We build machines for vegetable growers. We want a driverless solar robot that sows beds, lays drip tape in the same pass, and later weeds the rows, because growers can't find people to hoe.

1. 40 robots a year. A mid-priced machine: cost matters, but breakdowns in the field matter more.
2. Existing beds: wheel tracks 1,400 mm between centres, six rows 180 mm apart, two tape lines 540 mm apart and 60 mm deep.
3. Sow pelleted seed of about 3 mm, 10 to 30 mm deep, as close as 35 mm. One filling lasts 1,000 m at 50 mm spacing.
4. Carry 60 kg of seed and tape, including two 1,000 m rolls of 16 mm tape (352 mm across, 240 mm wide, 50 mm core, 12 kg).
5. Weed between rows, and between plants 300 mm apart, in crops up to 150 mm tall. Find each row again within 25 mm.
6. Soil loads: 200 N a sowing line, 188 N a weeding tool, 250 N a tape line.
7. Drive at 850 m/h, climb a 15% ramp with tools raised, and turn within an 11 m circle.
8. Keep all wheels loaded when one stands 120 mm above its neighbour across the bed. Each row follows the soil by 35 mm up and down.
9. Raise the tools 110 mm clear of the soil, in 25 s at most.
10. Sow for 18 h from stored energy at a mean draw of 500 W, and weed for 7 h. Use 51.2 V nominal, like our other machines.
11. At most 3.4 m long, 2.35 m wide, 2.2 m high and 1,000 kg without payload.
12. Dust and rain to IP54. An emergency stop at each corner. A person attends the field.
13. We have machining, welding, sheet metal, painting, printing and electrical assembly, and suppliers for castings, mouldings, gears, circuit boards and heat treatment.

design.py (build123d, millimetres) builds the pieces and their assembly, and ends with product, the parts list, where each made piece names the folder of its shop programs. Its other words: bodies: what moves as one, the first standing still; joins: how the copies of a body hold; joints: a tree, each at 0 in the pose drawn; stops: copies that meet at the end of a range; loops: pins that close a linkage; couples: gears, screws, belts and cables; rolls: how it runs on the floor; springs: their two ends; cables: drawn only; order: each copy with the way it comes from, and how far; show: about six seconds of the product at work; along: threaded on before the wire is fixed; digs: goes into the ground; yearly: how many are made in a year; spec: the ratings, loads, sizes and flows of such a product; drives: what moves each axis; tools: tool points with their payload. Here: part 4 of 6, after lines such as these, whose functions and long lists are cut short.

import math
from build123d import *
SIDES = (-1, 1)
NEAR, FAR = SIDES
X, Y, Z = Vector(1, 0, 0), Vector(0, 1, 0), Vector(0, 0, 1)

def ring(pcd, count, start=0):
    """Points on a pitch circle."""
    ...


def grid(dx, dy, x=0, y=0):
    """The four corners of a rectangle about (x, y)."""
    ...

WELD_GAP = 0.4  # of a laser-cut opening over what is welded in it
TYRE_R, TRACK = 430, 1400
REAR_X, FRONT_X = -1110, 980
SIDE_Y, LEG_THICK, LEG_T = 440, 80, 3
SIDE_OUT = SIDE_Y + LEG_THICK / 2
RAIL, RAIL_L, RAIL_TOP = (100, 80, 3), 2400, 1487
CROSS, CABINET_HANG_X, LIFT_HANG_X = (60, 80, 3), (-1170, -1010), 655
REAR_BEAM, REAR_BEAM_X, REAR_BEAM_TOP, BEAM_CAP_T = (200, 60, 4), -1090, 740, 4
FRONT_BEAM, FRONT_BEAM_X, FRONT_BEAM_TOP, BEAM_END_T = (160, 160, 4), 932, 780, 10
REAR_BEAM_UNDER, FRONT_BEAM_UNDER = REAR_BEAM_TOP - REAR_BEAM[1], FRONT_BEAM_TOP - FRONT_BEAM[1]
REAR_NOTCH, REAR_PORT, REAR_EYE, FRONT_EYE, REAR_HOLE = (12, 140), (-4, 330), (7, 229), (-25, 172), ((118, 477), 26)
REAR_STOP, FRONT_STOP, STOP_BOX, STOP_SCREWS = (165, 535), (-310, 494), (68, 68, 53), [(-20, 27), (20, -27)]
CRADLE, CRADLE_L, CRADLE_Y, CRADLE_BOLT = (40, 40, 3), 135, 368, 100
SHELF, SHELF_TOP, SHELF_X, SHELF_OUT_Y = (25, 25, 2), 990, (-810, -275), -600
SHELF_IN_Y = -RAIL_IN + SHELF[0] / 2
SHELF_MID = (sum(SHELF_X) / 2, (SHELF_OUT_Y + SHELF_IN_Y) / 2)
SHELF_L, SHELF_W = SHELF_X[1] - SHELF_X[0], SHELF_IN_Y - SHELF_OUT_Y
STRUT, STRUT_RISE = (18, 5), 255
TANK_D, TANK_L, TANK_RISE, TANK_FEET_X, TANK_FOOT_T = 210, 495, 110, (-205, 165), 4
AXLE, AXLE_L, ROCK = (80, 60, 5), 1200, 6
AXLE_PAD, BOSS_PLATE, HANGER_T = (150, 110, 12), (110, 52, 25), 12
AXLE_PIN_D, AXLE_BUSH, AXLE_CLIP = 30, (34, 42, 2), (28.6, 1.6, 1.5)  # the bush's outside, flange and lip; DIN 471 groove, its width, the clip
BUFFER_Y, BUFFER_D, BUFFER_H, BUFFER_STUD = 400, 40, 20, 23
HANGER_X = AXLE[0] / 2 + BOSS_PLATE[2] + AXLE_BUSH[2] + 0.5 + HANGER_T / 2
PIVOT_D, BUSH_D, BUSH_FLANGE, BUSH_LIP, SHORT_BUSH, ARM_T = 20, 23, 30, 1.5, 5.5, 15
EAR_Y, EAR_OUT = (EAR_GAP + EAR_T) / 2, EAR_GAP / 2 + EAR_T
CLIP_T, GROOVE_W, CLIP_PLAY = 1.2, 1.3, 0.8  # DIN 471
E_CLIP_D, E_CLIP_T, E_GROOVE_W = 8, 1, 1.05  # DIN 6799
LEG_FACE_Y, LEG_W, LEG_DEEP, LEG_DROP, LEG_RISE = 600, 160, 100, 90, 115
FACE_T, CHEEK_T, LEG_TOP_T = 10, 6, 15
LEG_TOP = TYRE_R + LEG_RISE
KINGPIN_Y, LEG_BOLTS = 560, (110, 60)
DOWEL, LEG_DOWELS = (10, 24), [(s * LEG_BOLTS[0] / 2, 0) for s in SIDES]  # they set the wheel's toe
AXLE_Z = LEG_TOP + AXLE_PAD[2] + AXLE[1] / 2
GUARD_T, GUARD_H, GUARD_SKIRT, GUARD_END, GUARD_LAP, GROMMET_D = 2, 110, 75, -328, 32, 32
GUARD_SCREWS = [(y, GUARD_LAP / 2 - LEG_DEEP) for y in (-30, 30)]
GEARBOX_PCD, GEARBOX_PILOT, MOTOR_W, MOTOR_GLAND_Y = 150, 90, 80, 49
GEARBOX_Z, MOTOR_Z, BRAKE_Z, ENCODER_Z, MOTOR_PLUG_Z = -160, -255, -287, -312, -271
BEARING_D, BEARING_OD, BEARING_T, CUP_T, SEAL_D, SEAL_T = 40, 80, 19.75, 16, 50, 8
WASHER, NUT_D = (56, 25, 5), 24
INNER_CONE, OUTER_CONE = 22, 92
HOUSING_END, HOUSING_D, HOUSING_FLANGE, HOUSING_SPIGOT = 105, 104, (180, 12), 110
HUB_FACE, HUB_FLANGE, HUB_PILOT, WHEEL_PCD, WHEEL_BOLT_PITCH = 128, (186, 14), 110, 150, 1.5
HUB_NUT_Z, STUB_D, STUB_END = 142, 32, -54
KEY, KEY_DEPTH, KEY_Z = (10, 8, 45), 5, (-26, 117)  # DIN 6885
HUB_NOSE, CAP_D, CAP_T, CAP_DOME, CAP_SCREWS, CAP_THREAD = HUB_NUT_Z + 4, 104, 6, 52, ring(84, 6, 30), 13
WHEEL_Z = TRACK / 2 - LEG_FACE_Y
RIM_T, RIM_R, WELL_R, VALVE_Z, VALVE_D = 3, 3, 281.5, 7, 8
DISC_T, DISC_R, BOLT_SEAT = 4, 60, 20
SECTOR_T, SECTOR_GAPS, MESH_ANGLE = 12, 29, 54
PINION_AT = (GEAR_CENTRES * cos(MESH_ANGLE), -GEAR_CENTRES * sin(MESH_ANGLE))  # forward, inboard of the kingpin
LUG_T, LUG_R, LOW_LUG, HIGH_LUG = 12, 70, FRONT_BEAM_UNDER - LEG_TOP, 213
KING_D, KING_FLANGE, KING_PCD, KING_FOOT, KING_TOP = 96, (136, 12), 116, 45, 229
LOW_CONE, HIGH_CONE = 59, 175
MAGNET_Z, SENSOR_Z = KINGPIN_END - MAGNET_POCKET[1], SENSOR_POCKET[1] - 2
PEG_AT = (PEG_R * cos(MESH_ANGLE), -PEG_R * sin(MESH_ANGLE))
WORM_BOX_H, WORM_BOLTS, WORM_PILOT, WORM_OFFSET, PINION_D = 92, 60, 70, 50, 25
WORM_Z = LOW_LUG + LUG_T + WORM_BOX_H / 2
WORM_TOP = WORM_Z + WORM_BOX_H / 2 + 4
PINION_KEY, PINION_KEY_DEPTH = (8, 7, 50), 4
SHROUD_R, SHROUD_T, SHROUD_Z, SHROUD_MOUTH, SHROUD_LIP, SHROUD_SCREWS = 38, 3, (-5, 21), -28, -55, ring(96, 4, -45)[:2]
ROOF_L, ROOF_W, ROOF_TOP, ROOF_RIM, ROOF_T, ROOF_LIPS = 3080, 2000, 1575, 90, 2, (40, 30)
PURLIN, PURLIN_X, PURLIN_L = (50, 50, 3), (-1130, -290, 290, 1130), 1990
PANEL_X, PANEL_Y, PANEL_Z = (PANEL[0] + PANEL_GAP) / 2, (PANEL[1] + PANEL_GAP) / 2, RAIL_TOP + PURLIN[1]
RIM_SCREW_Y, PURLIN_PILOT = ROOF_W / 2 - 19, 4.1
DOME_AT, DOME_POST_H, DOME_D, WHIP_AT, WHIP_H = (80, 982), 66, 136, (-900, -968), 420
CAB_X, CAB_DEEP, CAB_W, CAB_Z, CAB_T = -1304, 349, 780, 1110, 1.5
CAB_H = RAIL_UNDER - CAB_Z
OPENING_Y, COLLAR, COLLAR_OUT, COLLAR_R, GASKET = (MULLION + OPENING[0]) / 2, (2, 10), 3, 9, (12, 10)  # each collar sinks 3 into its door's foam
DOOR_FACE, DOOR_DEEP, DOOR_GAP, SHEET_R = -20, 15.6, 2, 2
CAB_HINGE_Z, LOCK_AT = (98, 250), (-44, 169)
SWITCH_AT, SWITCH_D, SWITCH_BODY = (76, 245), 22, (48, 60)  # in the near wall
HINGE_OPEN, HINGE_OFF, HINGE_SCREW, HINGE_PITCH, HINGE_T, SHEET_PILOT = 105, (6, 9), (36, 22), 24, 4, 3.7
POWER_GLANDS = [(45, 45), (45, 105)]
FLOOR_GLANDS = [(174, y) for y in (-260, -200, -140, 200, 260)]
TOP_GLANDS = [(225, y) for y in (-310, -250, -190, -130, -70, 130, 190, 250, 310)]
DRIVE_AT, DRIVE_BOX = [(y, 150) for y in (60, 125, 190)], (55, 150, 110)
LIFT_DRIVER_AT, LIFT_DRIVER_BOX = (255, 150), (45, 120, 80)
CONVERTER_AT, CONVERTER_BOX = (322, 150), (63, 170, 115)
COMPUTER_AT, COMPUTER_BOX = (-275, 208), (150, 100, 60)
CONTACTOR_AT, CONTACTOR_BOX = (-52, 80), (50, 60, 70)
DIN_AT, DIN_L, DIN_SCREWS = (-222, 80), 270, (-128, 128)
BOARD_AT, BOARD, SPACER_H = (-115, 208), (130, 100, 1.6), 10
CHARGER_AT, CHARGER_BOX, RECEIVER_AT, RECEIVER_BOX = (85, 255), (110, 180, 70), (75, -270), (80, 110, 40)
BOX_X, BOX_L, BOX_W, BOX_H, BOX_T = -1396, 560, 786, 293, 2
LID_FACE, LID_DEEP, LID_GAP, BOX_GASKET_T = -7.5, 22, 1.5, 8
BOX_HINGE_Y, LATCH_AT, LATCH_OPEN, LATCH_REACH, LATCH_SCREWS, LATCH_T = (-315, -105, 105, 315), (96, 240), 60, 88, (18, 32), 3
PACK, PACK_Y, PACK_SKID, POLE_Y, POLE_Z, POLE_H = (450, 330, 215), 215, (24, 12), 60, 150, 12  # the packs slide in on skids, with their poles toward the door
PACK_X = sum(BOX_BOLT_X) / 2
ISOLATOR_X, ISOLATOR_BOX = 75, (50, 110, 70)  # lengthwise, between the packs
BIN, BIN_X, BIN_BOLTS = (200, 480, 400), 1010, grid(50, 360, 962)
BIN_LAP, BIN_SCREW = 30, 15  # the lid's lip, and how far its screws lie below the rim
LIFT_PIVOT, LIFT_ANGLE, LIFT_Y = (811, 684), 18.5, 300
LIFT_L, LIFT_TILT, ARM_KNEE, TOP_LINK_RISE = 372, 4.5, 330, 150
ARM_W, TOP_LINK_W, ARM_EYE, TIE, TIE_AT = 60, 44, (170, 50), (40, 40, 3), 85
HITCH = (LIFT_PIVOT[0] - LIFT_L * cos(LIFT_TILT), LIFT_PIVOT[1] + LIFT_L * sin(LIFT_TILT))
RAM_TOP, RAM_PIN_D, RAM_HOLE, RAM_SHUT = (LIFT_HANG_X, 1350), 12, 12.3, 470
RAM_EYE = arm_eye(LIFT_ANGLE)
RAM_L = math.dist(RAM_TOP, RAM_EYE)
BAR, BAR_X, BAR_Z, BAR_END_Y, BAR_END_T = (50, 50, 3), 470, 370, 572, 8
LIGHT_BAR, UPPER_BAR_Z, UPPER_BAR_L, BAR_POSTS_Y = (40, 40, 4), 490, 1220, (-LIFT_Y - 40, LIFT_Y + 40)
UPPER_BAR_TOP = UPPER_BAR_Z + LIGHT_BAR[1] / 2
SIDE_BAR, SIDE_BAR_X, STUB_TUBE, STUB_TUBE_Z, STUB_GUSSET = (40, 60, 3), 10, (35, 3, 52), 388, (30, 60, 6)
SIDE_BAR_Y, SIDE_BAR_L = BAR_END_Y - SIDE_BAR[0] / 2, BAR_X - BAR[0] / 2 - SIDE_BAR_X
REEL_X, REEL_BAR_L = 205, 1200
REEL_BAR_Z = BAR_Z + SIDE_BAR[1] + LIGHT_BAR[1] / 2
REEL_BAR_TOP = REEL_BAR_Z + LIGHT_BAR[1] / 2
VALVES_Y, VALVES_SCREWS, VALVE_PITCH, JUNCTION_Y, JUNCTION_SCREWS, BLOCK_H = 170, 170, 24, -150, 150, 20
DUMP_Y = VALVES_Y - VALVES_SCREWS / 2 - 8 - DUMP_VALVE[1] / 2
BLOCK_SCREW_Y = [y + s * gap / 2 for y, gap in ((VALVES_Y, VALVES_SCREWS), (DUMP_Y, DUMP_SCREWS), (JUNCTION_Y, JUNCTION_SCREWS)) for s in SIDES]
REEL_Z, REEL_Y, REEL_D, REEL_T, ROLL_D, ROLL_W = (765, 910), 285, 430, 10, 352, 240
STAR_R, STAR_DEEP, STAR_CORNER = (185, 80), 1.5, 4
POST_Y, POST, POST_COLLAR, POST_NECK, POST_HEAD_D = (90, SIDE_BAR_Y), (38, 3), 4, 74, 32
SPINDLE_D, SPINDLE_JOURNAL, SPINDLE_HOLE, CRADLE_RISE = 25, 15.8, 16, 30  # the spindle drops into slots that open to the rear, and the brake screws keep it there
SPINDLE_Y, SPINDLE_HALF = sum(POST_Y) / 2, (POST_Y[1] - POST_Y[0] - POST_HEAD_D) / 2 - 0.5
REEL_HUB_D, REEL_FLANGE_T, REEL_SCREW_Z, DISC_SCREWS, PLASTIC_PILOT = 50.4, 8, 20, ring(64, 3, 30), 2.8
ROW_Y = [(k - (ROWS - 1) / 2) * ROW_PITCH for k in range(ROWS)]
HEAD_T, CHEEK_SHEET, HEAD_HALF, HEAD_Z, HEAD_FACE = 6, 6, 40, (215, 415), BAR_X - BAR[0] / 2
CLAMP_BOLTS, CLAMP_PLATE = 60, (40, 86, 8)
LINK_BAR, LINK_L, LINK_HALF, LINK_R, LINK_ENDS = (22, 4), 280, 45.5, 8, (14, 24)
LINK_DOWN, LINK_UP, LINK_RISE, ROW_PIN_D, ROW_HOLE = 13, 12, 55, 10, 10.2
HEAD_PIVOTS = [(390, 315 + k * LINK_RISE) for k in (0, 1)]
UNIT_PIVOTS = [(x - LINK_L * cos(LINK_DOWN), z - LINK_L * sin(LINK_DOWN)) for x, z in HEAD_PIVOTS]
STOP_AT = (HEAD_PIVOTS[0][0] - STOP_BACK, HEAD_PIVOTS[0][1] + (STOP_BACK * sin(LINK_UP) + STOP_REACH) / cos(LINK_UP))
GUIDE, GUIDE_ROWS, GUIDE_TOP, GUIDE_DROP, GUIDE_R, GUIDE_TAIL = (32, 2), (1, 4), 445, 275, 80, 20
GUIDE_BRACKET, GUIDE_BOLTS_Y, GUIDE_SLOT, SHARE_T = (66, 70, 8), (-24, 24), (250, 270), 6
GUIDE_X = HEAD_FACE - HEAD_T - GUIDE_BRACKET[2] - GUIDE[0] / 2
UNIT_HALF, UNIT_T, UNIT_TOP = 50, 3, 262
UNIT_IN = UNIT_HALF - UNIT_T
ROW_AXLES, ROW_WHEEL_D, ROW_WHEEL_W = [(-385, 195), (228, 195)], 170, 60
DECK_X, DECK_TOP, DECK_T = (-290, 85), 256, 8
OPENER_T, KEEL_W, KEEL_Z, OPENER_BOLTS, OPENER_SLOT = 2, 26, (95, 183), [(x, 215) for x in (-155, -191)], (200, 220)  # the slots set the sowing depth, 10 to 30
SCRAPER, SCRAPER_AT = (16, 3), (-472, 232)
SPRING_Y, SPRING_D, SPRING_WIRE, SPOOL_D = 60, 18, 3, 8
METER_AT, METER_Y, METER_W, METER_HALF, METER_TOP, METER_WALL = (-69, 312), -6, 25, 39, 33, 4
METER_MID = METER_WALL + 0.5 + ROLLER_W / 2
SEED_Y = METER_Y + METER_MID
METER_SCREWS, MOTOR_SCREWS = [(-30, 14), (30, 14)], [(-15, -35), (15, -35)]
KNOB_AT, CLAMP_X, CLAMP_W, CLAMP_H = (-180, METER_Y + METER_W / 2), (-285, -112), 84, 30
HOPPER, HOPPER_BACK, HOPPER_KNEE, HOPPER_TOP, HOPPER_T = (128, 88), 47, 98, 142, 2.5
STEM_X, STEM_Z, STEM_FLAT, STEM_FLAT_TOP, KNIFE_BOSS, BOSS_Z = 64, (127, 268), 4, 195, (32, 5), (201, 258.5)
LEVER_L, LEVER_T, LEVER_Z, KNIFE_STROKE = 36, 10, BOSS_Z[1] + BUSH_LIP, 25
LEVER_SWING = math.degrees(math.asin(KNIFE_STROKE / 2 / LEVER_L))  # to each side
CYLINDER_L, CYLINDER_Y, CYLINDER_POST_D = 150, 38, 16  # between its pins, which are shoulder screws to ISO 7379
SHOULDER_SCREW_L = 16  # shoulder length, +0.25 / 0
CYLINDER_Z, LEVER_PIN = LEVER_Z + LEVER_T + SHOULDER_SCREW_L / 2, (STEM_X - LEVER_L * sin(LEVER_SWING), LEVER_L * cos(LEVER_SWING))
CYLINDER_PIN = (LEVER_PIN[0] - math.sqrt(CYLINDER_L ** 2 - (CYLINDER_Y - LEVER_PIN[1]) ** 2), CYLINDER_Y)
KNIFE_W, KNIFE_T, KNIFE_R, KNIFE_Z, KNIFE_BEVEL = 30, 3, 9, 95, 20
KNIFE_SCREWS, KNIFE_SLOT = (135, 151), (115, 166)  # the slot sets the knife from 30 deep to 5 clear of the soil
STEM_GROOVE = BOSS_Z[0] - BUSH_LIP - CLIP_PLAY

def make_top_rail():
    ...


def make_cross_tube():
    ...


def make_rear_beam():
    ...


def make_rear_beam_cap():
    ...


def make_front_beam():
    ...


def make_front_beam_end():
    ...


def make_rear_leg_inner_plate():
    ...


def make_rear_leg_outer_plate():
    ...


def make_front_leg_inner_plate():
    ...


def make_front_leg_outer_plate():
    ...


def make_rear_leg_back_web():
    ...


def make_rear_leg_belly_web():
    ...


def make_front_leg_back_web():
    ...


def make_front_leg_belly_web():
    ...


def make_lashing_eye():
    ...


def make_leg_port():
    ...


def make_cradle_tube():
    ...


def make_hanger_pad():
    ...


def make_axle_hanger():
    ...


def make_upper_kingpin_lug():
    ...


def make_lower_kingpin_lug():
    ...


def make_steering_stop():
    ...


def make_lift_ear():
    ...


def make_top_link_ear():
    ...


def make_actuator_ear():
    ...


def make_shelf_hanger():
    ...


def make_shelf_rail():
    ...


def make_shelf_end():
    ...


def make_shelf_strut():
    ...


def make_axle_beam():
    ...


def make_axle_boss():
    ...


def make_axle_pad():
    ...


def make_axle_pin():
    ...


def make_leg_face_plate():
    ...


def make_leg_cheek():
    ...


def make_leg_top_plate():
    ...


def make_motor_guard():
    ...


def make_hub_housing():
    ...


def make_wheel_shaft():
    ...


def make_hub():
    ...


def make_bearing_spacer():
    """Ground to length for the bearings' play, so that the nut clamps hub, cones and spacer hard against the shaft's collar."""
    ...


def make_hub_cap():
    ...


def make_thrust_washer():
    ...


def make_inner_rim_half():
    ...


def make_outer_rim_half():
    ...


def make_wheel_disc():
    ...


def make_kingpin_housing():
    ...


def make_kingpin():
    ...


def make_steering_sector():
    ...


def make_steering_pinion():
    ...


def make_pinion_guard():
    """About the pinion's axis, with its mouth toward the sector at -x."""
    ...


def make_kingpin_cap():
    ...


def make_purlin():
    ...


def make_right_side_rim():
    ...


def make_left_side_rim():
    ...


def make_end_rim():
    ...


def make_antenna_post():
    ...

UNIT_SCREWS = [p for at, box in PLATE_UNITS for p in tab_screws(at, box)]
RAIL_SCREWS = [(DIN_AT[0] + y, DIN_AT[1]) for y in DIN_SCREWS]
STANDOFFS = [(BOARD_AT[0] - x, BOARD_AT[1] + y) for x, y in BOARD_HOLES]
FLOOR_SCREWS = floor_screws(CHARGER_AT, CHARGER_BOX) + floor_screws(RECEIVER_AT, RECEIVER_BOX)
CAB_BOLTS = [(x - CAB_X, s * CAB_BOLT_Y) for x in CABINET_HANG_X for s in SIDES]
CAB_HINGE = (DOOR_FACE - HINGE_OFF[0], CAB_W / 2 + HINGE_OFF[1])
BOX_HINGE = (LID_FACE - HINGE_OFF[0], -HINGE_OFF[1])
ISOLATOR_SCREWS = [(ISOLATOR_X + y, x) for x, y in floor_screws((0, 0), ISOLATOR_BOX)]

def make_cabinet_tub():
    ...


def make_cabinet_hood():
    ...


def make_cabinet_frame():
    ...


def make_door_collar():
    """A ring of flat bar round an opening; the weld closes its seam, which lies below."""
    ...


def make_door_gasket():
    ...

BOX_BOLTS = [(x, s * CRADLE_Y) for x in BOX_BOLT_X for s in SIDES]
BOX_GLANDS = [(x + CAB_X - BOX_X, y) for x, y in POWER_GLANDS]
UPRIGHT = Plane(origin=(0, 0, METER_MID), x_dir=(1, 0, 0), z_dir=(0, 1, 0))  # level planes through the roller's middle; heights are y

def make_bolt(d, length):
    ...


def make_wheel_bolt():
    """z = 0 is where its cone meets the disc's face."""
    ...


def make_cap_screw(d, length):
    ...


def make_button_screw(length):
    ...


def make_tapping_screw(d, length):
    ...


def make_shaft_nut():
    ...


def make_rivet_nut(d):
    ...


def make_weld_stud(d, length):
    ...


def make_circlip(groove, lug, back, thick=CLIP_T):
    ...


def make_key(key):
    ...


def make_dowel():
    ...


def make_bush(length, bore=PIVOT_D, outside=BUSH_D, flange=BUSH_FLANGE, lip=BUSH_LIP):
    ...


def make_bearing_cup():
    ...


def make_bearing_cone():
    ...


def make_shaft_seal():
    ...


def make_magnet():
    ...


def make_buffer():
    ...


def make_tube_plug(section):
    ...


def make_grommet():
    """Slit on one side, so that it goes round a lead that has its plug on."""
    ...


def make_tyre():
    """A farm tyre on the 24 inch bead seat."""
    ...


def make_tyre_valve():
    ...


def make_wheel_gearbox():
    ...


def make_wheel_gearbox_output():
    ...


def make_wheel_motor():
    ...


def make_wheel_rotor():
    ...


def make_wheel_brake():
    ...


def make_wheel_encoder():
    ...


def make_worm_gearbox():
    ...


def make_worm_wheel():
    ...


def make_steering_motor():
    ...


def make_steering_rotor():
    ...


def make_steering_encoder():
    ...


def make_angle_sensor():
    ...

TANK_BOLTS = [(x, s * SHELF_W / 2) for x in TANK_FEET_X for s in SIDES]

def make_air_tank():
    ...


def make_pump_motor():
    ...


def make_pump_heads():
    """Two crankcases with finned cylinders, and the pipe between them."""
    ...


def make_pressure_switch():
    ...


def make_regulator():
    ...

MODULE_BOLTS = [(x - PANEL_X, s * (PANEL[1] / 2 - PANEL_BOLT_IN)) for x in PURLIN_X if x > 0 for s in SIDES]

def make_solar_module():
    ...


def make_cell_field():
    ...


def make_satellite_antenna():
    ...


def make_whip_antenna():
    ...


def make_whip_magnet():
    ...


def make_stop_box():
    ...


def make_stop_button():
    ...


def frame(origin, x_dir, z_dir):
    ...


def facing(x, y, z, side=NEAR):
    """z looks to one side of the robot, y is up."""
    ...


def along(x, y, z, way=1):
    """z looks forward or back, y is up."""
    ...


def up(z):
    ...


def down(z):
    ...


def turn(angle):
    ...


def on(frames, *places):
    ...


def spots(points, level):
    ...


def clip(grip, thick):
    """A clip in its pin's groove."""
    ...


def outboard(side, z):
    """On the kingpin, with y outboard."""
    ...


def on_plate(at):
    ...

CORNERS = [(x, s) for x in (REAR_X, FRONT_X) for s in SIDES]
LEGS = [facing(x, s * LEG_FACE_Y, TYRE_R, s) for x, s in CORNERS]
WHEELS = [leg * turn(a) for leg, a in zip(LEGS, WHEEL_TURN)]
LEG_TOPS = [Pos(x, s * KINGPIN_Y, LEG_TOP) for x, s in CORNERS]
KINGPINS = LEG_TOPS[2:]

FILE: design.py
PINIONS = [Pos(FRONT_X + PINION_AT[0], s * (KINGPIN_Y + PINION_AT[1]), LEG_TOP) for s in SIDES]
SHROUDS = [at * turn(-s * MESH_ANGLE) for at, s in zip(PINIONS, SIDES)]
WORM_BOXES = [outboard(s, WORM_Z) * Pos(*PINION_AT) for s in SIDES]
HUB_BEARINGS, KING_BEARINGS = ((down(low + BEARING_T), up(high - BEARING_T)) for low, high in ((INNER_CONE, OUTER_CONE), (LOW_CONE, HIGH_CONE)))
SHAFT_ENDS = on(WHEELS, up(HUB_NUT_Z)) + on(KINGPINS, up(HIGH_CONE))
AXLE_PIN_AT = along(REAR_X - HANGER_X - HANGER_T / 2, 0, AXLE_Z, -1)
RAIL_Z, REAR_BEAM_Z, FRONT_BEAM_Z = RAIL_TOP - RAIL[1] / 2, REAR_BEAM_TOP - REAR_BEAM[1] / 2, FRONT_BEAM_TOP - FRONT_BEAM[1] / 2
LEG_FEET = {"Rear": (REAR_BEAM_X, REAR_BEAM_TOP), "Front": (FRONT_BEAM_X, FRONT_BEAM_TOP)}
LEG_LAYERS = {"inner plate": SIDE_Y - LEG_THICK / 2 + LEG_T / 2, "outer plate": SIDE_OUT - LEG_T / 2, "back web": SIDE_Y, "belly web": SIDE_Y}
STOP_POINTS = [(x + dx, s, z + dz) for (x, z), (dx, dz) in zip(LEG_FEET.values(), (REAR_STOP, FRONT_STOP)) for s in SIDES]
STOPS = [facing(x, s * SIDE_OUT, z, s) for x, s, z in STOP_POINTS]
SHELF_Z = SHELF_TOP - SHELF[1] / 2
TANK = Pos(*SHELF_MID, SHELF_TOP + TANK_RISE)
MODULES = [Pos(i * PANEL_X, j * PANEL_Y, PANEL_Z) * turn(0 if i > 0 else 180) for i in SIDES for j in SIDES]
PURLIN_BOLTS = [(x, s * SIDE_Y) for x in PURLIN_X for s in SIDES]
RIM_Z = ROOF_TOP - ROOF_RIM
DOMES = [Pos(DOME_AT[0], s * DOME_AT[1], ROOF_TOP) for s in SIDES]
CABINET, BOX = Pos(CAB_X, 0, CAB_Z), Pos(BOX_X, 0, REAR_BEAM_TOP)
DOOR_HINGES = [CABINET * frame((CAB_HINGE[0], s * CAB_HINGE[1], z), X, -s * Z) for s in SIDES for z in CAB_HINGE_Z]
HINGES = DOOR_HINGES + [BOX * facing(BOX_HINGE[0], y, BOX_HINGE[1]) for y in BOX_HINGE_Y]
LOCK = CABINET * frame((DOOR_FACE, *LOCK_AT), Y, -X)
SOLAR_SWITCH = CABINET * facing(SWITCH_AT[0], NEAR * CAB_W / 2, SWITCH_AT[1])
LATCHES = [BOX * frame((LATCH_AT[0], s * BOX_W / 2, LATCH_AT[1]), -X, s * Y) for s in SIDES]
PACKS = [BOX * Pos(PACK_X, s * PACK_Y, BOX_T) for s in SIDES]
RAIL_UNITS = {"Safety relay": (-112, (22.5, 99, 112)), "Tool contactor": (-77, (45, 80, 85)), "Tool fuses": (-36, (36, 82, 70)), "Fuse block": (19, (72, 82, 70)), "Terminal block": (89, (66, 56, 46))}
BOARD_POSTS = [on_plate(p) for p in STANDOFFS]
GLANDS = [(on([CABINET], *spots(POWER_GLANDS + FLOOR_GLANDS, down(0)), *spots(TOP_GLANDS, up(CAB_H))), CAB_T), (on([BOX], *spots(BOX_GLANDS, up(BOX_H))), BOX_T)]
LIFT_BARS = [(NEAR * LIFT_Y, 0, NEAR), (FAR * LIFT_Y, 0, FAR), (0, TOP_LINK_RISE, NEAR)]  # y, rise, side of the pins' heads
LIFT_JOINTS = [(x, y, z + rise, s) for x, z in (LIFT_PIVOT, HITCH) for y, rise, s in LIFT_BARS]
LIFT_PINS = [facing(x, y + s * EAR_OUT, z, s) for x, y, z, s in LIFT_JOINTS]
ARMS = [facing(LIFT_PIVOT[0], y, LIFT_PIVOT[1] + rise) * turn(-LIFT_TILT if rise else LIFT_ANGLE) for y, rise, s in LIFT_BARS]
EARS = [[facing(x, y + k * EAR_Y, z) for k in SIDES] for x, y, z, s in LIFT_JOINTS]
RAM_WAY = Vector(RAM_EYE[0] - RAM_TOP[0], 0, RAM_EYE[1] - RAM_TOP[1]).normalized()
RAMS = [frame((RAM_TOP[0], s * LIFT_Y, RAM_TOP[1]), RAM_WAY.cross(Y), RAM_WAY) for s in SIDES]
RAM_PINS = [facing(x, s * (LIFT_Y + EAR_OUT), z, s) for x, z in (RAM_TOP, RAM_EYE) for s in SIDES]
SIDE_BAR_Z = BAR_Z + SIDE_BAR[1] / 2
GUIDES = [Pos(GUIDE_X, ROW_Y[k], GUIDE_TOP) for k in GUIDE_ROWS]
POSTS = [(s * y, z) for s, z in zip(SIDES, REEL_Z) for y in POST_Y]
REEL_HUBS = [facing(REEL_X, s * REEL_Y + k * (ROLL_W / 2 + REEL_T - STAR_DEEP), z, k) for s, z in zip(SIDES, REEL_Z) for k in SIDES]
ROW_FRAMES = [Pos(0, y, 0) for y in ROW_Y]
HEAD_PINS = on(ROW_FRAMES, *[facing(x, LINK_HALF, z, FAR) for x, z in HEAD_PIVOTS])
UNIT_PINS = on(ROW_FRAMES, *[facing(x, UNIT_HALF, z, FAR) for x, z in UNIT_PIVOTS + ROW_AXLES])
ROW_WHEELS = on(ROW_FRAMES, *[facing(x, 0, z) for x, z in ROW_AXLES])
METERS = on(ROW_FRAMES, facing(METER_AT[0], METER_Y, METER_AT[1], FAR))
SPRING_WAY = Vector(UNIT_PIVOTS[1][0] - HEAD_PIVOTS[0][0], 0, UNIT_PIVOTS[1][1] - HEAD_PIVOTS[0][1]).normalized()
SPRINGS = on(ROW_FRAMES, frame((HEAD_PIVOTS[0][0], SPRING_Y, HEAD_PIVOTS[0][1]), SPRING_WAY.cross(Y), SPRING_WAY) * up(-(SPOOL_D + SPRING_WIRE) / 2))
CLAMP_Z = [BAR_Z + s * CLAMP_BOLTS / 2 for s in SIDES]
LINKS = on(ROW_FRAMES, *[Pos(x, 0, z) * Rot(0, -LINK_DOWN, 0) for x, z in HEAD_PIVOTS])
STEMS = on(ROW_FRAMES, Pos(STEM_X, 0))
CYLINDERS = on(ROW_FRAMES, frame((*CYLINDER_PIN, CYLINDER_Z), Vector(LEVER_PIN) - Vector(CYLINDER_PIN), Z))

PLACES = {
    # Frame
    "Top rail": [along(0, s * SIDE_Y, RAIL_Z) for s in SIDES],
    "Rail plug": [along(k * RAIL_L / 2, s * SIDE_Y, RAIL_Z, k) for s in SIDES for k in SIDES],
    "Cross tube": [facing(x, 0, RAIL_Z) for x in (*CABINET_HANG_X, LIFT_HANG_X)],
    "Rear beam": [facing(REAR_BEAM_X, 0, REAR_BEAM_Z)],
    "Rear beam cap": [facing(REAR_BEAM_X, s * (SIDE_OUT + BEAM_CAP_T / 2), REAR_BEAM_Z) for s in SIDES],
    "Front beam": [facing(FRONT_BEAM_X, 0, FRONT_BEAM_Z)],
    "Front beam end": [facing(FRONT_BEAM_X, s * (SIDE_OUT + BEAM_END_T / 2), FRONT_BEAM_Z) for s in SIDES],
    **{f"{end} leg {layer}": [facing(x, s * y, z) for s in SIDES] for end, (x, z) in LEG_FEET.items() for layer, y in LEG_LAYERS.items()},
    "Lashing eye": [facing(x + dx, s * (SIDE_OUT - LEG_THICK), z + dz, s) for (x, z), (dx, dz) in zip(LEG_FEET.values(), (REAR_EYE, FRONT_EYE)) for s in SIDES],
    "Leg port": [facing(REAR_BEAM_X + REAR_PORT[0], s * (SIDE_OUT - LEG_THICK), REAR_BEAM_TOP + REAR_PORT[1] - WELD_GAP / 2, s) for s in SIDES],  # it rests on the openings' lower edges
    "Cradle tube": [along(REAR_BEAM_X + k * REAR_BEAM[0] / 2, s * CRADLE_Y, REAR_BEAM_TOP - CRADLE[1] / 2, k) for k in SIDES for s in SIDES],
    "Hanger pad": [Pos(REAR_BEAM_X, 0, REAR_BEAM_UNDER)],
    "Axle hanger": [along(REAR_X + k * HANGER_X, 0, AXLE_Z) for k in SIDES],
    "Upper kingpin lug": [outboard(s, HIGH_LUG + LUG_T / 2) for s in SIDES],
    "Lower kingpin lug": [outboard(s, LOW_LUG + LUG_T / 2) for s in SIDES],
    "Steering stop": [Pos(FRONT_X + PEG_AT[0], s * (KINGPIN_Y + PEG_AT[1]), LEG_TOP) for s in SIDES],
    "Lift ear": EARS[0] + EARS[1],
    "Top link ear": EARS[2],
    "Actuator ear": [facing(RAM_TOP[0], s * LIFT_Y + k * EAR_Y, RAM_TOP[1]) for s in SIDES for k in SIDES],
    "Shelf hanger": [Pos(x, SHELF_IN_Y, SHELF_TOP) for x in SHELF_X],
    "Shelf rail": [along(SHELF_MID[0], y, SHELF_Z) for y in (SHELF_OUT_Y, SHELF_IN_Y)],
    "Shelf end": [facing(x, SHELF_MID[1], SHELF_Z) for x in SHELF_X],
    "Shelf strut": [frame((x + k * (SHELF[0] + STRUT[1]) / 2, SHELF_MID[1], SHELF_Z + STRUT_RISE / 2), (0, STRUT_RISE, -SHELF_W), (0, SHELF_W, STRUT_RISE)) for k, x in zip(SIDES, SHELF_X)],
    "Stop box": STOPS,
    "Stop button": STOPS,
    "Stop box nut": [facing(x + dx, s * SIDE_OUT, z + dz, -s) for x, s, z in STOP_POINTS for dx, dz in STOP_SCREWS],
    "Stop box screw": [facing(x + dx, s * (SIDE_OUT + 4), z + dz, s) for x, s, z in STOP_POINTS for dx, dz in STOP_SCREWS],
    # Rear axle
    "Axle beam": [facing(REAR_X, 0, AXLE_Z)],
    "Axle boss": [along(REAR_X + k * (AXLE[0] + BOSS_PLATE[2]) / 2, 0, AXLE_Z) for k in SIDES],
    "Axle bush": [along(REAR_X + k * (AXLE[0] / 2 + BOSS_PLATE[2]), 0, AXLE_Z, k) for k in SIDES],
    "Axle pad": LEG_TOPS[:2],
    "Axle pin": [AXLE_PIN_AT],
    "Axle circlip": [AXLE_PIN_AT * clip(2 * HANGER_X + HANGER_T, AXLE_CLIP[2])],
    "Buffer nut": [Pos(REAR_X, s * BUFFER_Y, REAR_BEAM_UNDER) for s in SIDES],
    "Axle buffer": [Pos(REAR_X, s * BUFFER_Y) * down(REAR_BEAM_UNDER) for s in SIDES],
    # Wheel legs and wheels
    "Leg face plate": LEGS,
    "Leg cheek": on(LEGS, *[Pos(s * (LEG_W - CHEEK_T) / 2, 0) for s in SIDES]),
    "Leg top plate": on(LEGS, frame((0, LEG_RISE, KINGPIN_Y - LEG_FACE_Y), X, Y)),
    "Leg bolt": [top * Pos(*p, t) for top, t in zip(LEG_TOPS, 2 * [AXLE_PAD[2]] + 2 * [SECTOR_T]) for p in grid(*LEG_BOLTS)],
    "Leg dowel": on(LEG_TOPS, *spots(LEG_DOWELS, up(1 - LEG_TOP_T))),
    "Motor guard": LEGS,
    "Guard grommet": on(LEGS, frame((0, GUARD_H / 2, MOTOR_PLUG_Z), X, Y)),
    "Guard screw": on(LEGS, *[frame((s * (LEG_W / 2 + GUARD_T), y, z), Y, s * X) for s in SIDES for y, z in GUARD_SCREWS]),
    "Hub housing": LEGS,
    "Housing bolt": on(LEGS, *spots(ring(GEARBOX_PCD, 4, 45), up(FACE_T + HOUSING_FLANGE[1]))),
    "Bearing cup": on(LEGS, *HUB_BEARINGS) + on(KINGPINS, *KING_BEARINGS),
    "Bearing cone": on(LEGS, *HUB_BEARINGS) + on(KINGPINS, *KING_BEARINGS),
    "Shaft seal": on(LEGS, down(HOUSING_END)) + on(KINGPINS, up(KING_FOOT)),
    "Thrust washer": SHAFT_ENDS,
    "Shaft nut": on(SHAFT_ENDS, up(WASHER[2])),
    "Wheel shaft": WHEELS,
    "Wheel key": on(WHEELS, *[Pos(STUB_D / 2 - KEY_DEPTH, 0, z) for z in KEY_Z]),
    "Hub": WHEELS,
    "Bearing spacer": WHEELS,
    "Hub cap": WHEELS,
    "Hub cap screw": on(WHEELS, *spots(CAP_SCREWS, up(HUB_NOSE + CAP_T))),
    "Wheel gearbox": LEGS,
    "Wheel gearbox output": WHEELS,
    "Wheel motor": LEGS,
    "Wheel rotor": LEGS,
    "Wheel brake": LEGS,
    "Wheel encoder": LEGS,
    "Wheel disc": WHEELS,
    "Outer rim half": on(WHEELS, up(WHEEL_Z)),
    "Inner rim half": on(WHEELS, down(WHEEL_Z)),
    "Tyre": [facing(x, s * TRACK / 2, TYRE_R) for x, s in CORNERS],

    "Tyre valve": on(WHEELS, frame((WELL_R, 0, WHEEL_Z + VALVE_Z), Y, -X)),
    "Wheel bolt": on(WHEELS, *spots(ring(WHEEL_PCD, 6), up(HUB_FACE + DISC_T))),
    # Steering
    "Kingpin housing": KINGPINS,
    "Kingpin screw": on(KINGPINS, *spots(ring(KING_PCD, 4, 45), down(LOW_LUG - KING_FLANGE[1]))),
    "Kingpin": KINGPINS,
    "Steering sector": [outboard(s, SECTOR_T / 2) for s in SIDES],
    "Kingpin magnet": on(KINGPINS, up(MAGNET_Z)),
    "Kingpin cap": on(KINGPINS, up(KING_TOP)),
    "Angle sensor": on(KINGPINS, up(KING_TOP + SENSOR_Z)),
    "Steering pinion": PINIONS,
    "Pinion key": on(PINIONS, Pos(PINION_D / 2 - PINION_KEY_DEPTH, 0, WORM_Z)),
    "Pinion circlip": on(PINIONS, up(WORM_TOP + 0.05)),
    "Pinion guard": SHROUDS,
    "Pinion guard screw": on(SHROUDS, *spots(SHROUD_SCREWS, down(SHROUD_Z[1]))),
    "Worm gearbox": WORM_BOXES,
    "Worm wheel": WORM_BOXES,
    "Steering motor": WORM_BOXES,
    "Steering rotor": WORM_BOXES,
    "Steering encoder": WORM_BOXES,
    "Worm gearbox bolt": on(PINIONS, *spots(grid(WORM_BOLTS, WORM_BOLTS), down(LOW_LUG))),
    # Air
    "Air tank": [TANK],
    "Pump motor": [TANK],
    "Pump heads": [TANK],
    "Pressure switch": [TANK],
    "Air regulator": [TANK],
    "Tank bolt": on([TANK], *spots(TANK_BOLTS, down(-TANK_RISE - SHELF[2]))),
    # Roof
    "Purlin": [facing(x, 0, RAIL_TOP + PURLIN[1] / 2) for x in PURLIN_X],
    "Purlin bolt": spots(PURLIN_BOLTS, down(RAIL_TOP - RAIL[2])),
    "Purlin nut": spots(PURLIN_BOLTS, up(RAIL_TOP)),
    "Solar module": MODULES,
    "Outer cell field": MODULES,
    "Inner cell field": on(MODULES, turn(180)),
    "Module bolt": on(MODULES, *spots(MODULE_BOLTS, down(-PURLIN[2]))),
    "Right side rim": [frame((0, k * ROOF_W / 2, RIM_Z), k * Y, k * X) for k in SIDES],
    "Left side rim": [frame((0, -k * ROOF_W / 2, RIM_Z), k * Y, k * X) for k in SIDES],
    "End rim": [frame((k * ROOF_L / 2, 0, RIM_Z), k * X, -k * Y) for k in SIDES],
    "Rim screw": spots([(x, s * RIM_SCREW_Y) for x in PURLIN_X for s in SIDES], down(RIM_Z)),
    "Antenna stud": DOMES,
    "Antenna post": DOMES,
    "Satellite antenna": on(DOMES, up(DOME_POST_H)),
    "Whip antenna": [Pos(*WHIP_AT, ROOF_TOP)],
    "Whip magnet": [Pos(*WHIP_AT, ROOF_TOP)],
    # Cabinet
    "Cabinet tub": [CABINET],
    "Cabinet hood": [CABINET],
    "Cabinet frame": [CABINET],
    "Door collar": [CABINET * along(-CAB_T - COLLAR[1] / 2, s * OPENING_Y, CAB_H / 2) for s in SIDES],
    "Door gasket": [CABINET * along(DOOR_FACE + CAB_T, s * OPENING_Y, CAB_H / 2) for s in SIDES],
    "Cabinet nut": on([CABINET], *spots(CAB_BOLTS, down(CAB_H - CAB_T))),
    "Cabinet bolt": on([CABINET], *spots(CAB_BOLTS, up(CAB_H + CROSS[2]))),
    "Mounting plate": [CABINET],
    "Near door": [CABINET],
    "Far door": [CABINET],
    "Hinge fixed leaf": HINGES,
    "Hinge moving leaf": HINGES,
    "Fixed leaf screw": on(HINGES, *[frame((HINGE_SCREW[0], HINGE_OFF[1] - HINGE_T, s * HINGE_PITCH / 2), X, -Y) for s in SIDES]),
    "Moving leaf screw": on(HINGES, *[frame((HINGE_OFF[0] - HINGE_T, HINGE_SCREW[1], s * HINGE_PITCH / 2), Y, -X) for s in SIDES]),
    "Lock barrel": [LOCK],
    "Lock plug": [LOCK],
    "Lock nut": [LOCK],
    "Servo drive": [on_plate(at) for at in DRIVE_AT],
    "Lift driver": [on_plate(LIFT_DRIVER_AT)],
    "Converter": [on_plate(CONVERTER_AT)],
    "Computer": [on_plate(COMPUTER_AT)],
    "Contactor": [on_plate(CONTACTOR_AT)],
    "Top hat rail": [on_plate(DIN_AT)],
    **{name: [on_plate(DIN_AT) * Pos(x, 0)] for name, (x, box) in RAIL_UNITS.items()},
    "Plate screw": [on_plate(p) * up(2) for p in UNIT_SCREWS] + [on_plate(p) * up(1) for p in RAIL_SCREWS],
    "Board standoff": BOARD_POSTS,
    "Row board": [on_plate(BOARD_AT) * up(SPACER_H)],
    "Board screw": on(BOARD_POSTS, up(SPACER_H + BOARD[2])),
    "Solar charger": [CABINET * Pos(*CHARGER_AT, CAB_T)],
    "Solar switch": [SOLAR_SWITCH],
    "Solar switch nut": [SOLAR_SWITCH],
    "Solar switch knob": [SOLAR_SWITCH],
    "Satellite receiver": [CABINET * Pos(*RECEIVER_AT, CAB_T)],
    "Floor screw": on([CABINET], *spots(FLOOR_SCREWS, down(0))),
    "Cable gland": [at for places, wall in GLANDS for at in places],
    "Gland nut": [at * down(-wall) for places, wall in GLANDS for at in places],
    # Battery box
    "Battery tub": [BOX],
    "Battery box top": [BOX * up(BOX_H)],
    "Battery box end": [BOX * Pos(BOX_L, 0) * turn(180)],
    "Battery door": [BOX],
    "Battery gasket": [BOX * Pos(LID_FACE + CAB_T, 0)],
    "Latch base": LATCHES,
    "Latch hook": LATCHES,
    "Latch stud": on(LATCHES, Pos(LATCH_REACH, 0, CAB_T + LID_GAP)),
    "Latch screw": on(LATCHES, *[Pos(-x, 0, LATCH_T) for x in LATCH_SCREWS]),
    "Battery pack": PACKS,
    "Battery bolt": on([BOX], *spots(BOX_BOLTS, down(-CRADLE[2]))),
    "Isolator": [BOX * Pos(ISOLATOR_X, 0, BOX_T) * turn(90)],
    "Isolator screw": on([BOX], *spots(ISOLATOR_SCREWS, down(0))),
    # Seed bin
    "Seed bin tub": [Pos(BIN_X, 0, FRONT_BEAM_TOP)],
    "Seed bin end": [Pos(BIN_X, s * (BIN[1] + CAB_T) / 2, FRONT_BEAM_TOP) for s in SIDES],
    "Seed bin lid": [frame((BIN_X, 0, FRONT_BEAM_TOP + BIN[2] + CAB_T + SHEET_R), -Z, X)],
    "Bin nut": spots(BIN_BOLTS, down(FRONT_BEAM_TOP)),
    "Bin bolt": spots(BIN_BOLTS, up(FRONT_BEAM_TOP + CAB_T)),
    "Bin lid nut": [facing(BIN_X, s * BIN[1] / 2, FRONT_BEAM_TOP + BIN[2] - BIN_SCREW, -s) for s in SIDES],
    "Bin lid screw": [facing(BIN_X, s * (BIN[1] / 2 + 2 * CAB_T), FRONT_BEAM_TOP + BIN[2] - BIN_SCREW, s) for s in SIDES],
    # Lift
    "Lift arm": ARMS[:2],
    "Top link": ARMS[2:],
    "Lift tie": [facing(LIFT_PIVOT[0], 0, LIFT_PIVOT[1]) * turn(LIFT_ANGLE) * Pos(-TIE_AT, 0)],
    "Lift bush": [facing(x, s * (LIFT_Y + ARM_T / 2), z, s) for s in SIDES for x, z in (LIFT_PIVOT, HITCH)],
    "Top link bush": [facing(x, s * ARM_T / 2, z + TOP_LINK_RISE, s) for x, z in (LIFT_PIVOT, HITCH) for s in SIDES],
    "Lift pin": LIFT_PINS,
    "Lift circlip": on(LIFT_PINS, clip(2 * EAR_OUT, CLIP_T)),
    "Actuator motor": RAMS,
    "Actuator tube": RAMS,
    "Actuator rod": on(RAMS, up(RAM_L)),
    "Actuator pin": RAM_PINS,
    "Actuator clip": on(RAM_PINS, clip(2 * EAR_OUT, E_CLIP_T)),
    # Toolbar
    "Toolbar tube": [facing(BAR_X, 0, BAR_Z)],
    "Upper bar": [facing(BAR_X, 0, UPPER_BAR_Z)],
    "Toolbar post": [Pos(BAR_X, y, BAR_Z + BAR[1] / 2) for y in BAR_POSTS_Y],
    "Toolbar end plate": [facing(BAR_X, s * (BAR_END_Y + BAR_END_T / 2), BAR_Z) for s in SIDES],
    "Toolbar stub": [facing(BAR_X, s * (BAR_END_Y + BAR_END_T), STUB_TUBE_Z, s) for s in SIDES],
    "Stub gusset": [along(BAR_X, s * (BAR_END_Y + BAR_END_T), STUB_TUBE_Z + STUB_TUBE[0] / 2, s) for s in SIDES],
    "Side bar": [along(SIDE_BAR_X, s * SIDE_BAR_Y, SIDE_BAR_Z) for s in SIDES],
    "Reel bar": [facing(REEL_X, 0, REEL_BAR_Z)],
    "Hitch ear": EARS[3] + EARS[4],
    "Mast plate": EARS[5],
    "Tape guide": GUIDES,
    "Guide bracket": [along(HEAD_FACE - HEAD_T, ROW_Y[k], GUIDE_SLOT[0], -1) for k in GUIDE_ROWS],
    "Tape share": on(GUIDES, facing(-GUIDE_R, 0, -GUIDE_DROP)),
    "Guide bolt": [along(HEAD_FACE, ROW_Y[k] + y, GUIDE_SLOT[0]) for k in GUIDE_ROWS for y in GUIDE_BOLTS_Y],
    "Guide bush": on(GUIDES, up(0), along(-GUIDE_R - GUIDE_TAIL, 0, -GUIDE_DROP - GUIDE_R, -1)),
    "Bar plug": [facing(x, s * length / 2, z, s) for x, length, z in ((BAR_X, UPPER_BAR_L, UPPER_BAR_Z), (REEL_X, REEL_BAR_L, REEL_BAR_Z)) for s in SIDES],
    "Side bar plug": [along(SIDE_BAR_X, s * SIDE_BAR_Y, SIDE_BAR_Z, -1) for s in SIDES],
    "Valve block": [Pos(BAR_X, VALVES_Y, UPPER_BAR_TOP)],
    "Dump valve": [Pos(BAR_X, DUMP_Y, UPPER_BAR_TOP)],
    "Junction box": [Pos(BAR_X, JUNCTION_Y, UPPER_BAR_TOP)],
    "Block screw": [Pos(BAR_X, y, UPPER_BAR_TOP + BLOCK_H) for y in BLOCK_SCREW_Y],
    # Reels
    "Post foot": [Pos(REEL_X, y, REEL_BAR_TOP) for y, z in POSTS],
    "Short post": [Pos(REEL_X, y, REEL_BAR_TOP + POST_COLLAR) for y, z in POSTS[:2]],
    "Tall post": [Pos(REEL_X, y, REEL_BAR_TOP + POST_COLLAR) for y, z in POSTS[2:]],
    "Post head": [Pos(REEL_X, y, z) for y, z in POSTS],
    "Post bolt": [Pos(REEL_X, y) * down(REEL_BAR_TOP - LIGHT_BAR[2]) for y, z in POSTS],
    "Brake screw": [Pos(REEL_X, y, z + SPINDLE_JOURNAL / 2) * turn(0 if y < 0 else 180) for y, z in POSTS],
    "Reel spindle": [facing(REEL_X, s * SPINDLE_Y, z) for s, z in zip(SIDES, REEL_Z)],
    "Reel hub": REEL_HUBS,
    "Reel disc": REEL_HUBS,
    "Disc screw": on(REEL_HUBS, *spots(DISC_SCREWS, up(REEL_FLANGE_T))),
    "Reel set screw": on(REEL_HUBS, frame((0, SPINDLE_D / 2 + 25, REEL_SCREW_Z), X, Y)),
    "Tape roll": [facing(REEL_X, s * REEL_Y, z) for s, z in zip(SIDES, REEL_Z)],
    # Rows
    "Row head": ROW_FRAMES,
    "Head cheek": on(ROW_FRAMES, *[facing(0, s * (HEAD_HALF - CHEEK_SHEET / 2), 0) for s in SIDES]),
    "Link stop": on(ROW_FRAMES, facing(STOP_AT[0], 0, STOP_AT[1])),
    "Clamp nut": on(ROW_FRAMES, *[along(HEAD_FACE - HEAD_T, 0, z, -1) for z in CLAMP_Z]),
    "Clamp plate": on(ROW_FRAMES, along(HEAD_FACE + BAR[0], 0, BAR_Z)),
    "Clamp bolt": on(ROW_FRAMES, *[along(HEAD_FACE + BAR[0] + CLAMP_PLATE[2], 0, z) for z in CLAMP_Z]),
    "Row link": LINKS,
    "Link web": on(LINKS[1::2], up(LINK_BAR[0] / 2)),
    "Link bush": on(LINKS, *[at for s in SIDES for at in (facing(0, s * (LINK_HALF - LINK_BAR[1]), 0, -s), facing(-LINK_L, s * LINK_HALF, 0, s))]),
    "Head pin": HEAD_PINS,
    "Head clip": on(HEAD_PINS, clip(2 * LINK_HALF, E_CLIP_T)),
    "Unit pin": UNIT_PINS,
    "Unit clip": on(UNIT_PINS, clip(2 * UNIT_HALF, E_CLIP_T)),
    "Row spring": SPRINGS,
    "Row side plate": on(ROW_FRAMES, *[facing(0, s * (UNIT_HALF - UNIT_T / 2), 0) for s in SIDES]),
    "Row deck": on(ROW_FRAMES, up(DECK_TOP)),
    "Opener": ROW_FRAMES,
    "Opener share": on(ROW_FRAMES, facing(0, SEED_Y, 0)),
    "Opener nut": on(ROW_FRAMES, *[facing(x, s * (UNIT_IN - OPENER_T), z, -s) for s in SIDES for x, z in OPENER_BOLTS]),
    "Opener bolt": on(ROW_FRAMES, *[facing(x, s * UNIT_HALF, z, s) for s in SIDES for x, z in OPENER_BOLTS]),
    "Wheel scraper": on(ROW_FRAMES, facing(SCRAPER_AT[0], 0, SCRAPER_AT[1])),
    "Row wheel": ROW_WHEELS,
    "Row tyre": ROW_WHEELS,
    "Meter housing": METERS,
    "Seed roller": on(METERS, up(METER_MID)),
    "Seed gear motor": on(METERS, turn(90)),
    "Seed motor shaft": on(METERS, turn(90)),
    "Seed motor screw": on(METERS, *spots(MOTOR_SCREWS, up(METER_W - 5))),
    "Seed brush": METERS,
    "Seed sensor": METERS,
    "Meter cover": METERS,
    "Hopper": METERS,
    "Hopper screw": on(METERS, *spots(METER_SCREWS, up(METER_W + 3))),
    "Hopper lid": on(METERS, UPRIGHT.location * Pos(HOPPER_BACK, 0, HOPPER_TOP)),
    "Meter clamp": on(ROW_FRAMES, Pos(*KNOB_AT, DECK_TOP)),
    "Star knob": on(ROW_FRAMES, Pos(*KNOB_AT, DECK_TOP + CLAMP_H)),
    "Knife boss": STEMS,
    "Knife bush": on(STEMS, down(BOSS_Z[0]), up(BOSS_Z[1])),
    "Knife stem": STEMS,
    "Knife lever": on(STEMS, up(LEVER_Z) * turn(90 + LEVER_SWING)),
    "Knife circlip": on(STEMS, up(STEM_GROOVE - CLIP_T - 0.02)),
    "Cylinder post": on(ROW_FRAMES, Pos(*CYLINDER_PIN, DECK_TOP)),
    "Knife cylinder": CYLINDERS,
    "Knife rods": CYLINDERS,
    "Cylinder screw": on(CYLINDERS, *spots([(0, 0), (CYLINDER_L, 0)], up(-SHOULDER_SCREW_L / 2))),
    "Hoe knife": on(STEMS, up(KNIFE_Z)),
    "Knife screw": on(STEMS, *[along(STEM_FLAT + KNIFE_T, 0, z) for z in KNIFE_SCREWS]),
}


def copies(piece, name):
    return [at * piece for at in PLACES[name]]


if __name__ == "__main__":
    assembly = Compound(children=[
        *copies(make_top_rail(), "Top rail"),  # Top rail
        *copies(make_tube_plug(RAIL), "Rail plug"),  # Rail plug
        *copies(make_cross_tube(), "Cross tube"),  # Cross tube
        *copies(make_rear_beam(), "Rear beam"),  # Rear beam
        *copies(make_rear_beam_cap(), "Rear beam cap"),  # Rear beam cap
        *copies(make_front_beam(), "Front beam"),  # Front beam
        *copies(make_front_beam_end(), "Front beam end"),  # Front beam end
        *copies(make_rear_leg_inner_plate(), "Rear leg inner plate"),  # Rear leg inner plate
        *copies(make_rear_leg_outer_plate(), "Rear leg outer plate"),  # Rear leg outer plate
        *copies(make_rear_leg_back_web(), "Rear leg back web"),  # Rear leg back web
        *copies(make_rear_leg_belly_web(), "Rear leg belly web"),  # Rear leg belly web
        *copies(make_front_leg_inner_plate(), "Front leg inner plate"),  # Front leg inner plate
        *copies(make_front_leg_outer_plate(), "Front leg outer plate"),  # Front leg outer plate
        *copies(make_front_leg_back_web(), "Front leg back web"),  # Front leg back web
        *copies(make_front_leg_belly_web(), "Front leg belly web"),  # Front leg belly web
        *copies(make_lashing_eye(), "Lashing eye"),  # Lashing eye
        *copies(make_leg_port(), "Leg port"),  # Leg port
        *copies(make_cradle_tube(), "Cradle tube"),  # Cradle tube
        *copies(make_hanger_pad(), "Hanger pad"),  # Hanger pad
        *copies(make_axle_hanger(), "Axle hanger"),  # Axle hanger
        *copies(make_upper_kingpin_lug(), "Upper kingpin lug"),  # Upper kingpin lug
        *copies(make_lower_kingpin_lug(), "Lower kingpin lug"),  # Lower kingpin lug
        *copies(make_steering_stop(), "Steering stop"),  # Steering stop
        *copies(make_lift_ear(), "Lift ear"),  # Lift ear
        *copies(make_top_link_ear(), "Top link ear"),  # Top link ear
        *copies(make_actuator_ear(), "Actuator ear"),  # Actuator ear
        *copies(make_shelf_hanger(), "Shelf hanger"),  # Shelf hanger
        *copies(make_shelf_rail(), "Shelf rail"),  # Shelf rail
        *copies(make_shelf_end(), "Shelf end"),  # Shelf end
        *copies(make_shelf_strut(), "Shelf strut"),  # Shelf strut
        *copies(make_stop_box(), "Stop box"),  # Stop box
        *copies(make_stop_button(), "Stop button"),  # Stop button
        *copies(make_rivet_nut(4), "Stop box nut"),  # Stop box nut
        *copies(make_cap_screw(4, 16), "Stop box screw"),  # Stop box screw
        *copies(make_axle_beam(), "Axle beam"),  # Axle beam
        *copies(make_axle_boss(), "Axle boss"),  # Axle boss
        *copies(make_bush(BOSS_PLATE[2], AXLE_PIN_D, *AXLE_BUSH), "Axle bush"),  # Axle bush
        *copies(make_axle_pad(), "Axle pad"),  # Axle pad
        *copies(make_axle_pin(), "Axle pin"),  # Axle pin
        *copies(make_circlip(AXLE_CLIP[0], 5, 3.5, AXLE_CLIP[2]), "Axle circlip"),  # Axle circlip
        *copies(make_rivet_nut(8), "Buffer nut"),  # Buffer nut
        *copies(make_buffer(), "Axle buffer"),  # Axle buffer
        *copies(make_leg_face_plate(), "Leg face plate"),  # Leg face plate
        *copies(make_leg_cheek(), "Leg cheek"),  # Leg cheek
        *copies(make_leg_top_plate(), "Leg top plate"),  # Leg top plate
        *copies(make_bolt(12, 25), "Leg bolt"),  # Leg bolt
        *copies(make_dowel(), "Leg dowel"),  # Leg dowel
        *copies(make_motor_guard(), "Motor guard"),  # Motor guard
        *copies(make_grommet(), "Guard grommet"),  # Guard grommet
        *copies(make_button_screw(8), "Guard screw"),  # Guard screw
        *copies(make_hub_housing(), "Hub housing"),  # Hub housing
        *copies(make_bolt(12, 40), "Housing bolt"),  # Housing bolt
        *copies(make_bearing_cup(), "Bearing cup"),  # Bearing cup
        *copies(make_bearing_cone(), "Bearing cone"),  # Bearing cone
        *copies(make_shaft_seal(), "Shaft seal"),  # Shaft seal
        *copies(make_thrust_washer(), "Thrust washer"),  # Thrust washer
        *copies(make_shaft_nut(), "Shaft nut"),  # Shaft nut
        *copies(make_wheel_shaft(), "Wheel shaft"),  # Wheel shaft
        *copies(make_key(KEY), "Wheel key"),  # Wheel key
        *copies(make_hub(), "Hub"),  # Hub
        *copies(make_bearing_spacer(), "Bearing spacer"),  # Bearing spacer
        *copies(make_hub_cap(), "Hub cap"),  # Hub cap
        *copies(make_cap_screw(5, 16), "Hub cap screw"),  # Hub cap screw
        *copies(make_wheel_gearbox(), "Wheel gearbox"),  # Wheel gearbox
        *copies(make_wheel_gearbox_output(), "Wheel gearbox output"),  # Wheel gearbox output
        *copies(make_wheel_motor(), "Wheel motor"),  # Wheel motor
        *copies(make_wheel_rotor(), "Wheel rotor"),  # Wheel rotor
        *copies(make_wheel_brake(), "Wheel brake"),  # Wheel brake
        *copies(make_wheel_encoder(), "Wheel encoder"),  # Wheel encoder
        *copies(make_wheel_disc(), "Wheel disc"),  # Wheel disc
        *copies(make_outer_rim_half(), "Outer rim half"),  # Outer rim half
        *copies(make_inner_rim_half(), "Inner rim half"),  # Inner rim half
        *copies(make_tyre(), "Tyre"),  # Tyre
        *copies(make_tyre_valve(), "Tyre valve"),  # Tyre valve
        *copies(make_wheel_bolt(), "Wheel bolt"),  # Wheel bolt
        *copies(make_kingpin_housing(), "Kingpin housing"),  # Kingpin housing
        *copies(make_cap_screw(10, 25), "Kingpin screw"),  # Kingpin screw
        *copies(make_kingpin(), "Kingpin"),  # Kingpin
        *copies(make_steering_sector(), "Steering sector"),  # Steering sector
        *copies(make_magnet(), "Kingpin magnet"),  # Kingpin magnet
        *copies(make_kingpin_cap(), "Kingpin cap"),  # Kingpin cap
        *copies(make_angle_sensor(), "Angle sensor"),  # Angle sensor
        *copies(make_steering_pinion(), "Steering pinion"),  # Steering pinion
        *copies(make_key(PINION_KEY), "Pinion key"),  # Pinion key
        *copies(make_circlip(23.9, 4.4, 3), "Pinion circlip"),  # Pinion circlip
        *copies(make_pinion_guard(), "Pinion guard"),  # Pinion guard
        *copies(make_cap_screw(5, 60), "Pinion guard screw"),  # Pinion guard screw
        *copies(make_worm_gearbox(), "Worm gearbox"),  # Worm gearbox
        *copies(make_worm_wheel(), "Worm wheel"),  # Worm wheel
        *copies(make_steering_motor(), "Steering motor"),  # Steering motor
        *copies(make_steering_rotor(), "Steering rotor"),  # Steering rotor
        *copies(make_steering_encoder(), "Steering encoder"),  # Steering encoder
        *copies(make_bolt(8, 25), "Worm gearbox bolt"),  # Worm gearbox bolt
        *copies(make_air_tank(), "Air tank"),  # Air tank
        *copies(make_pump_motor(), "Pump motor"),  # Pump motor
        *copies(make_pump_heads(), "Pump heads"),  # Pump heads
        *copies(make_pressure_switch(), "Pressure switch"),  # Pressure switch
        *copies(make_regulator(), "Air regulator"),  # Air regulator
        *copies(make_cap_screw(8, 12), "Tank bolt"),  # Tank bolt
        *copies(make_purlin(), "Purlin"),  # Purlin
        *copies(make_cap_screw(8, 20), "Purlin bolt"),  # Purlin bolt
        *copies(make_rivet_nut(8), "Purlin nut"),  # Purlin nut
        *copies(make_solar_module(), "Solar module"),  # Solar module
        *copies(make_cell_field(), "Outer cell field"),  # Outer cell field
        *copies(make_cell_field(), "Inner cell field"),  # Inner cell field
        *copies(make_cap_screw(8, 20), "Module bolt"),  # Module bolt
        *copies(make_right_side_rim(), "Right side rim"),  # Right side rim
        *copies(make_left_side_rim(), "Left side rim"),  # Left side rim
        *copies(make_end_rim(), "End rim"),  # End rim
        *copies(make_tapping_screw(4.8, 13), "Rim screw"),  # Rim screw
        *copies(make_weld_stud(8, 16), "Antenna stud"),  # Antenna stud
        *copies(make_antenna_post(), "Antenna post"),  # Antenna post
        *copies(make_satellite_antenna(), "Satellite antenna"),  # Satellite antenna
        *copies(make_whip_antenna(), "Whip antenna"),  # Whip antenna
        *copies(make_whip_magnet(), "Whip magnet"),  # Whip magnet
        *copies(make_cabinet_tub(), "Cabinet tub"),  # Cabinet tub
        *copies(make_cabinet_hood(), "Cabinet hood"),  # Cabinet hood
        *copies(make_cabinet_frame(), "Cabinet frame"),  # Cabinet frame
        *copies(make_door_collar(), "Door collar"),  # Door collar
        *copies(make_door_gasket(), "Door gasket"),  # Door gasket
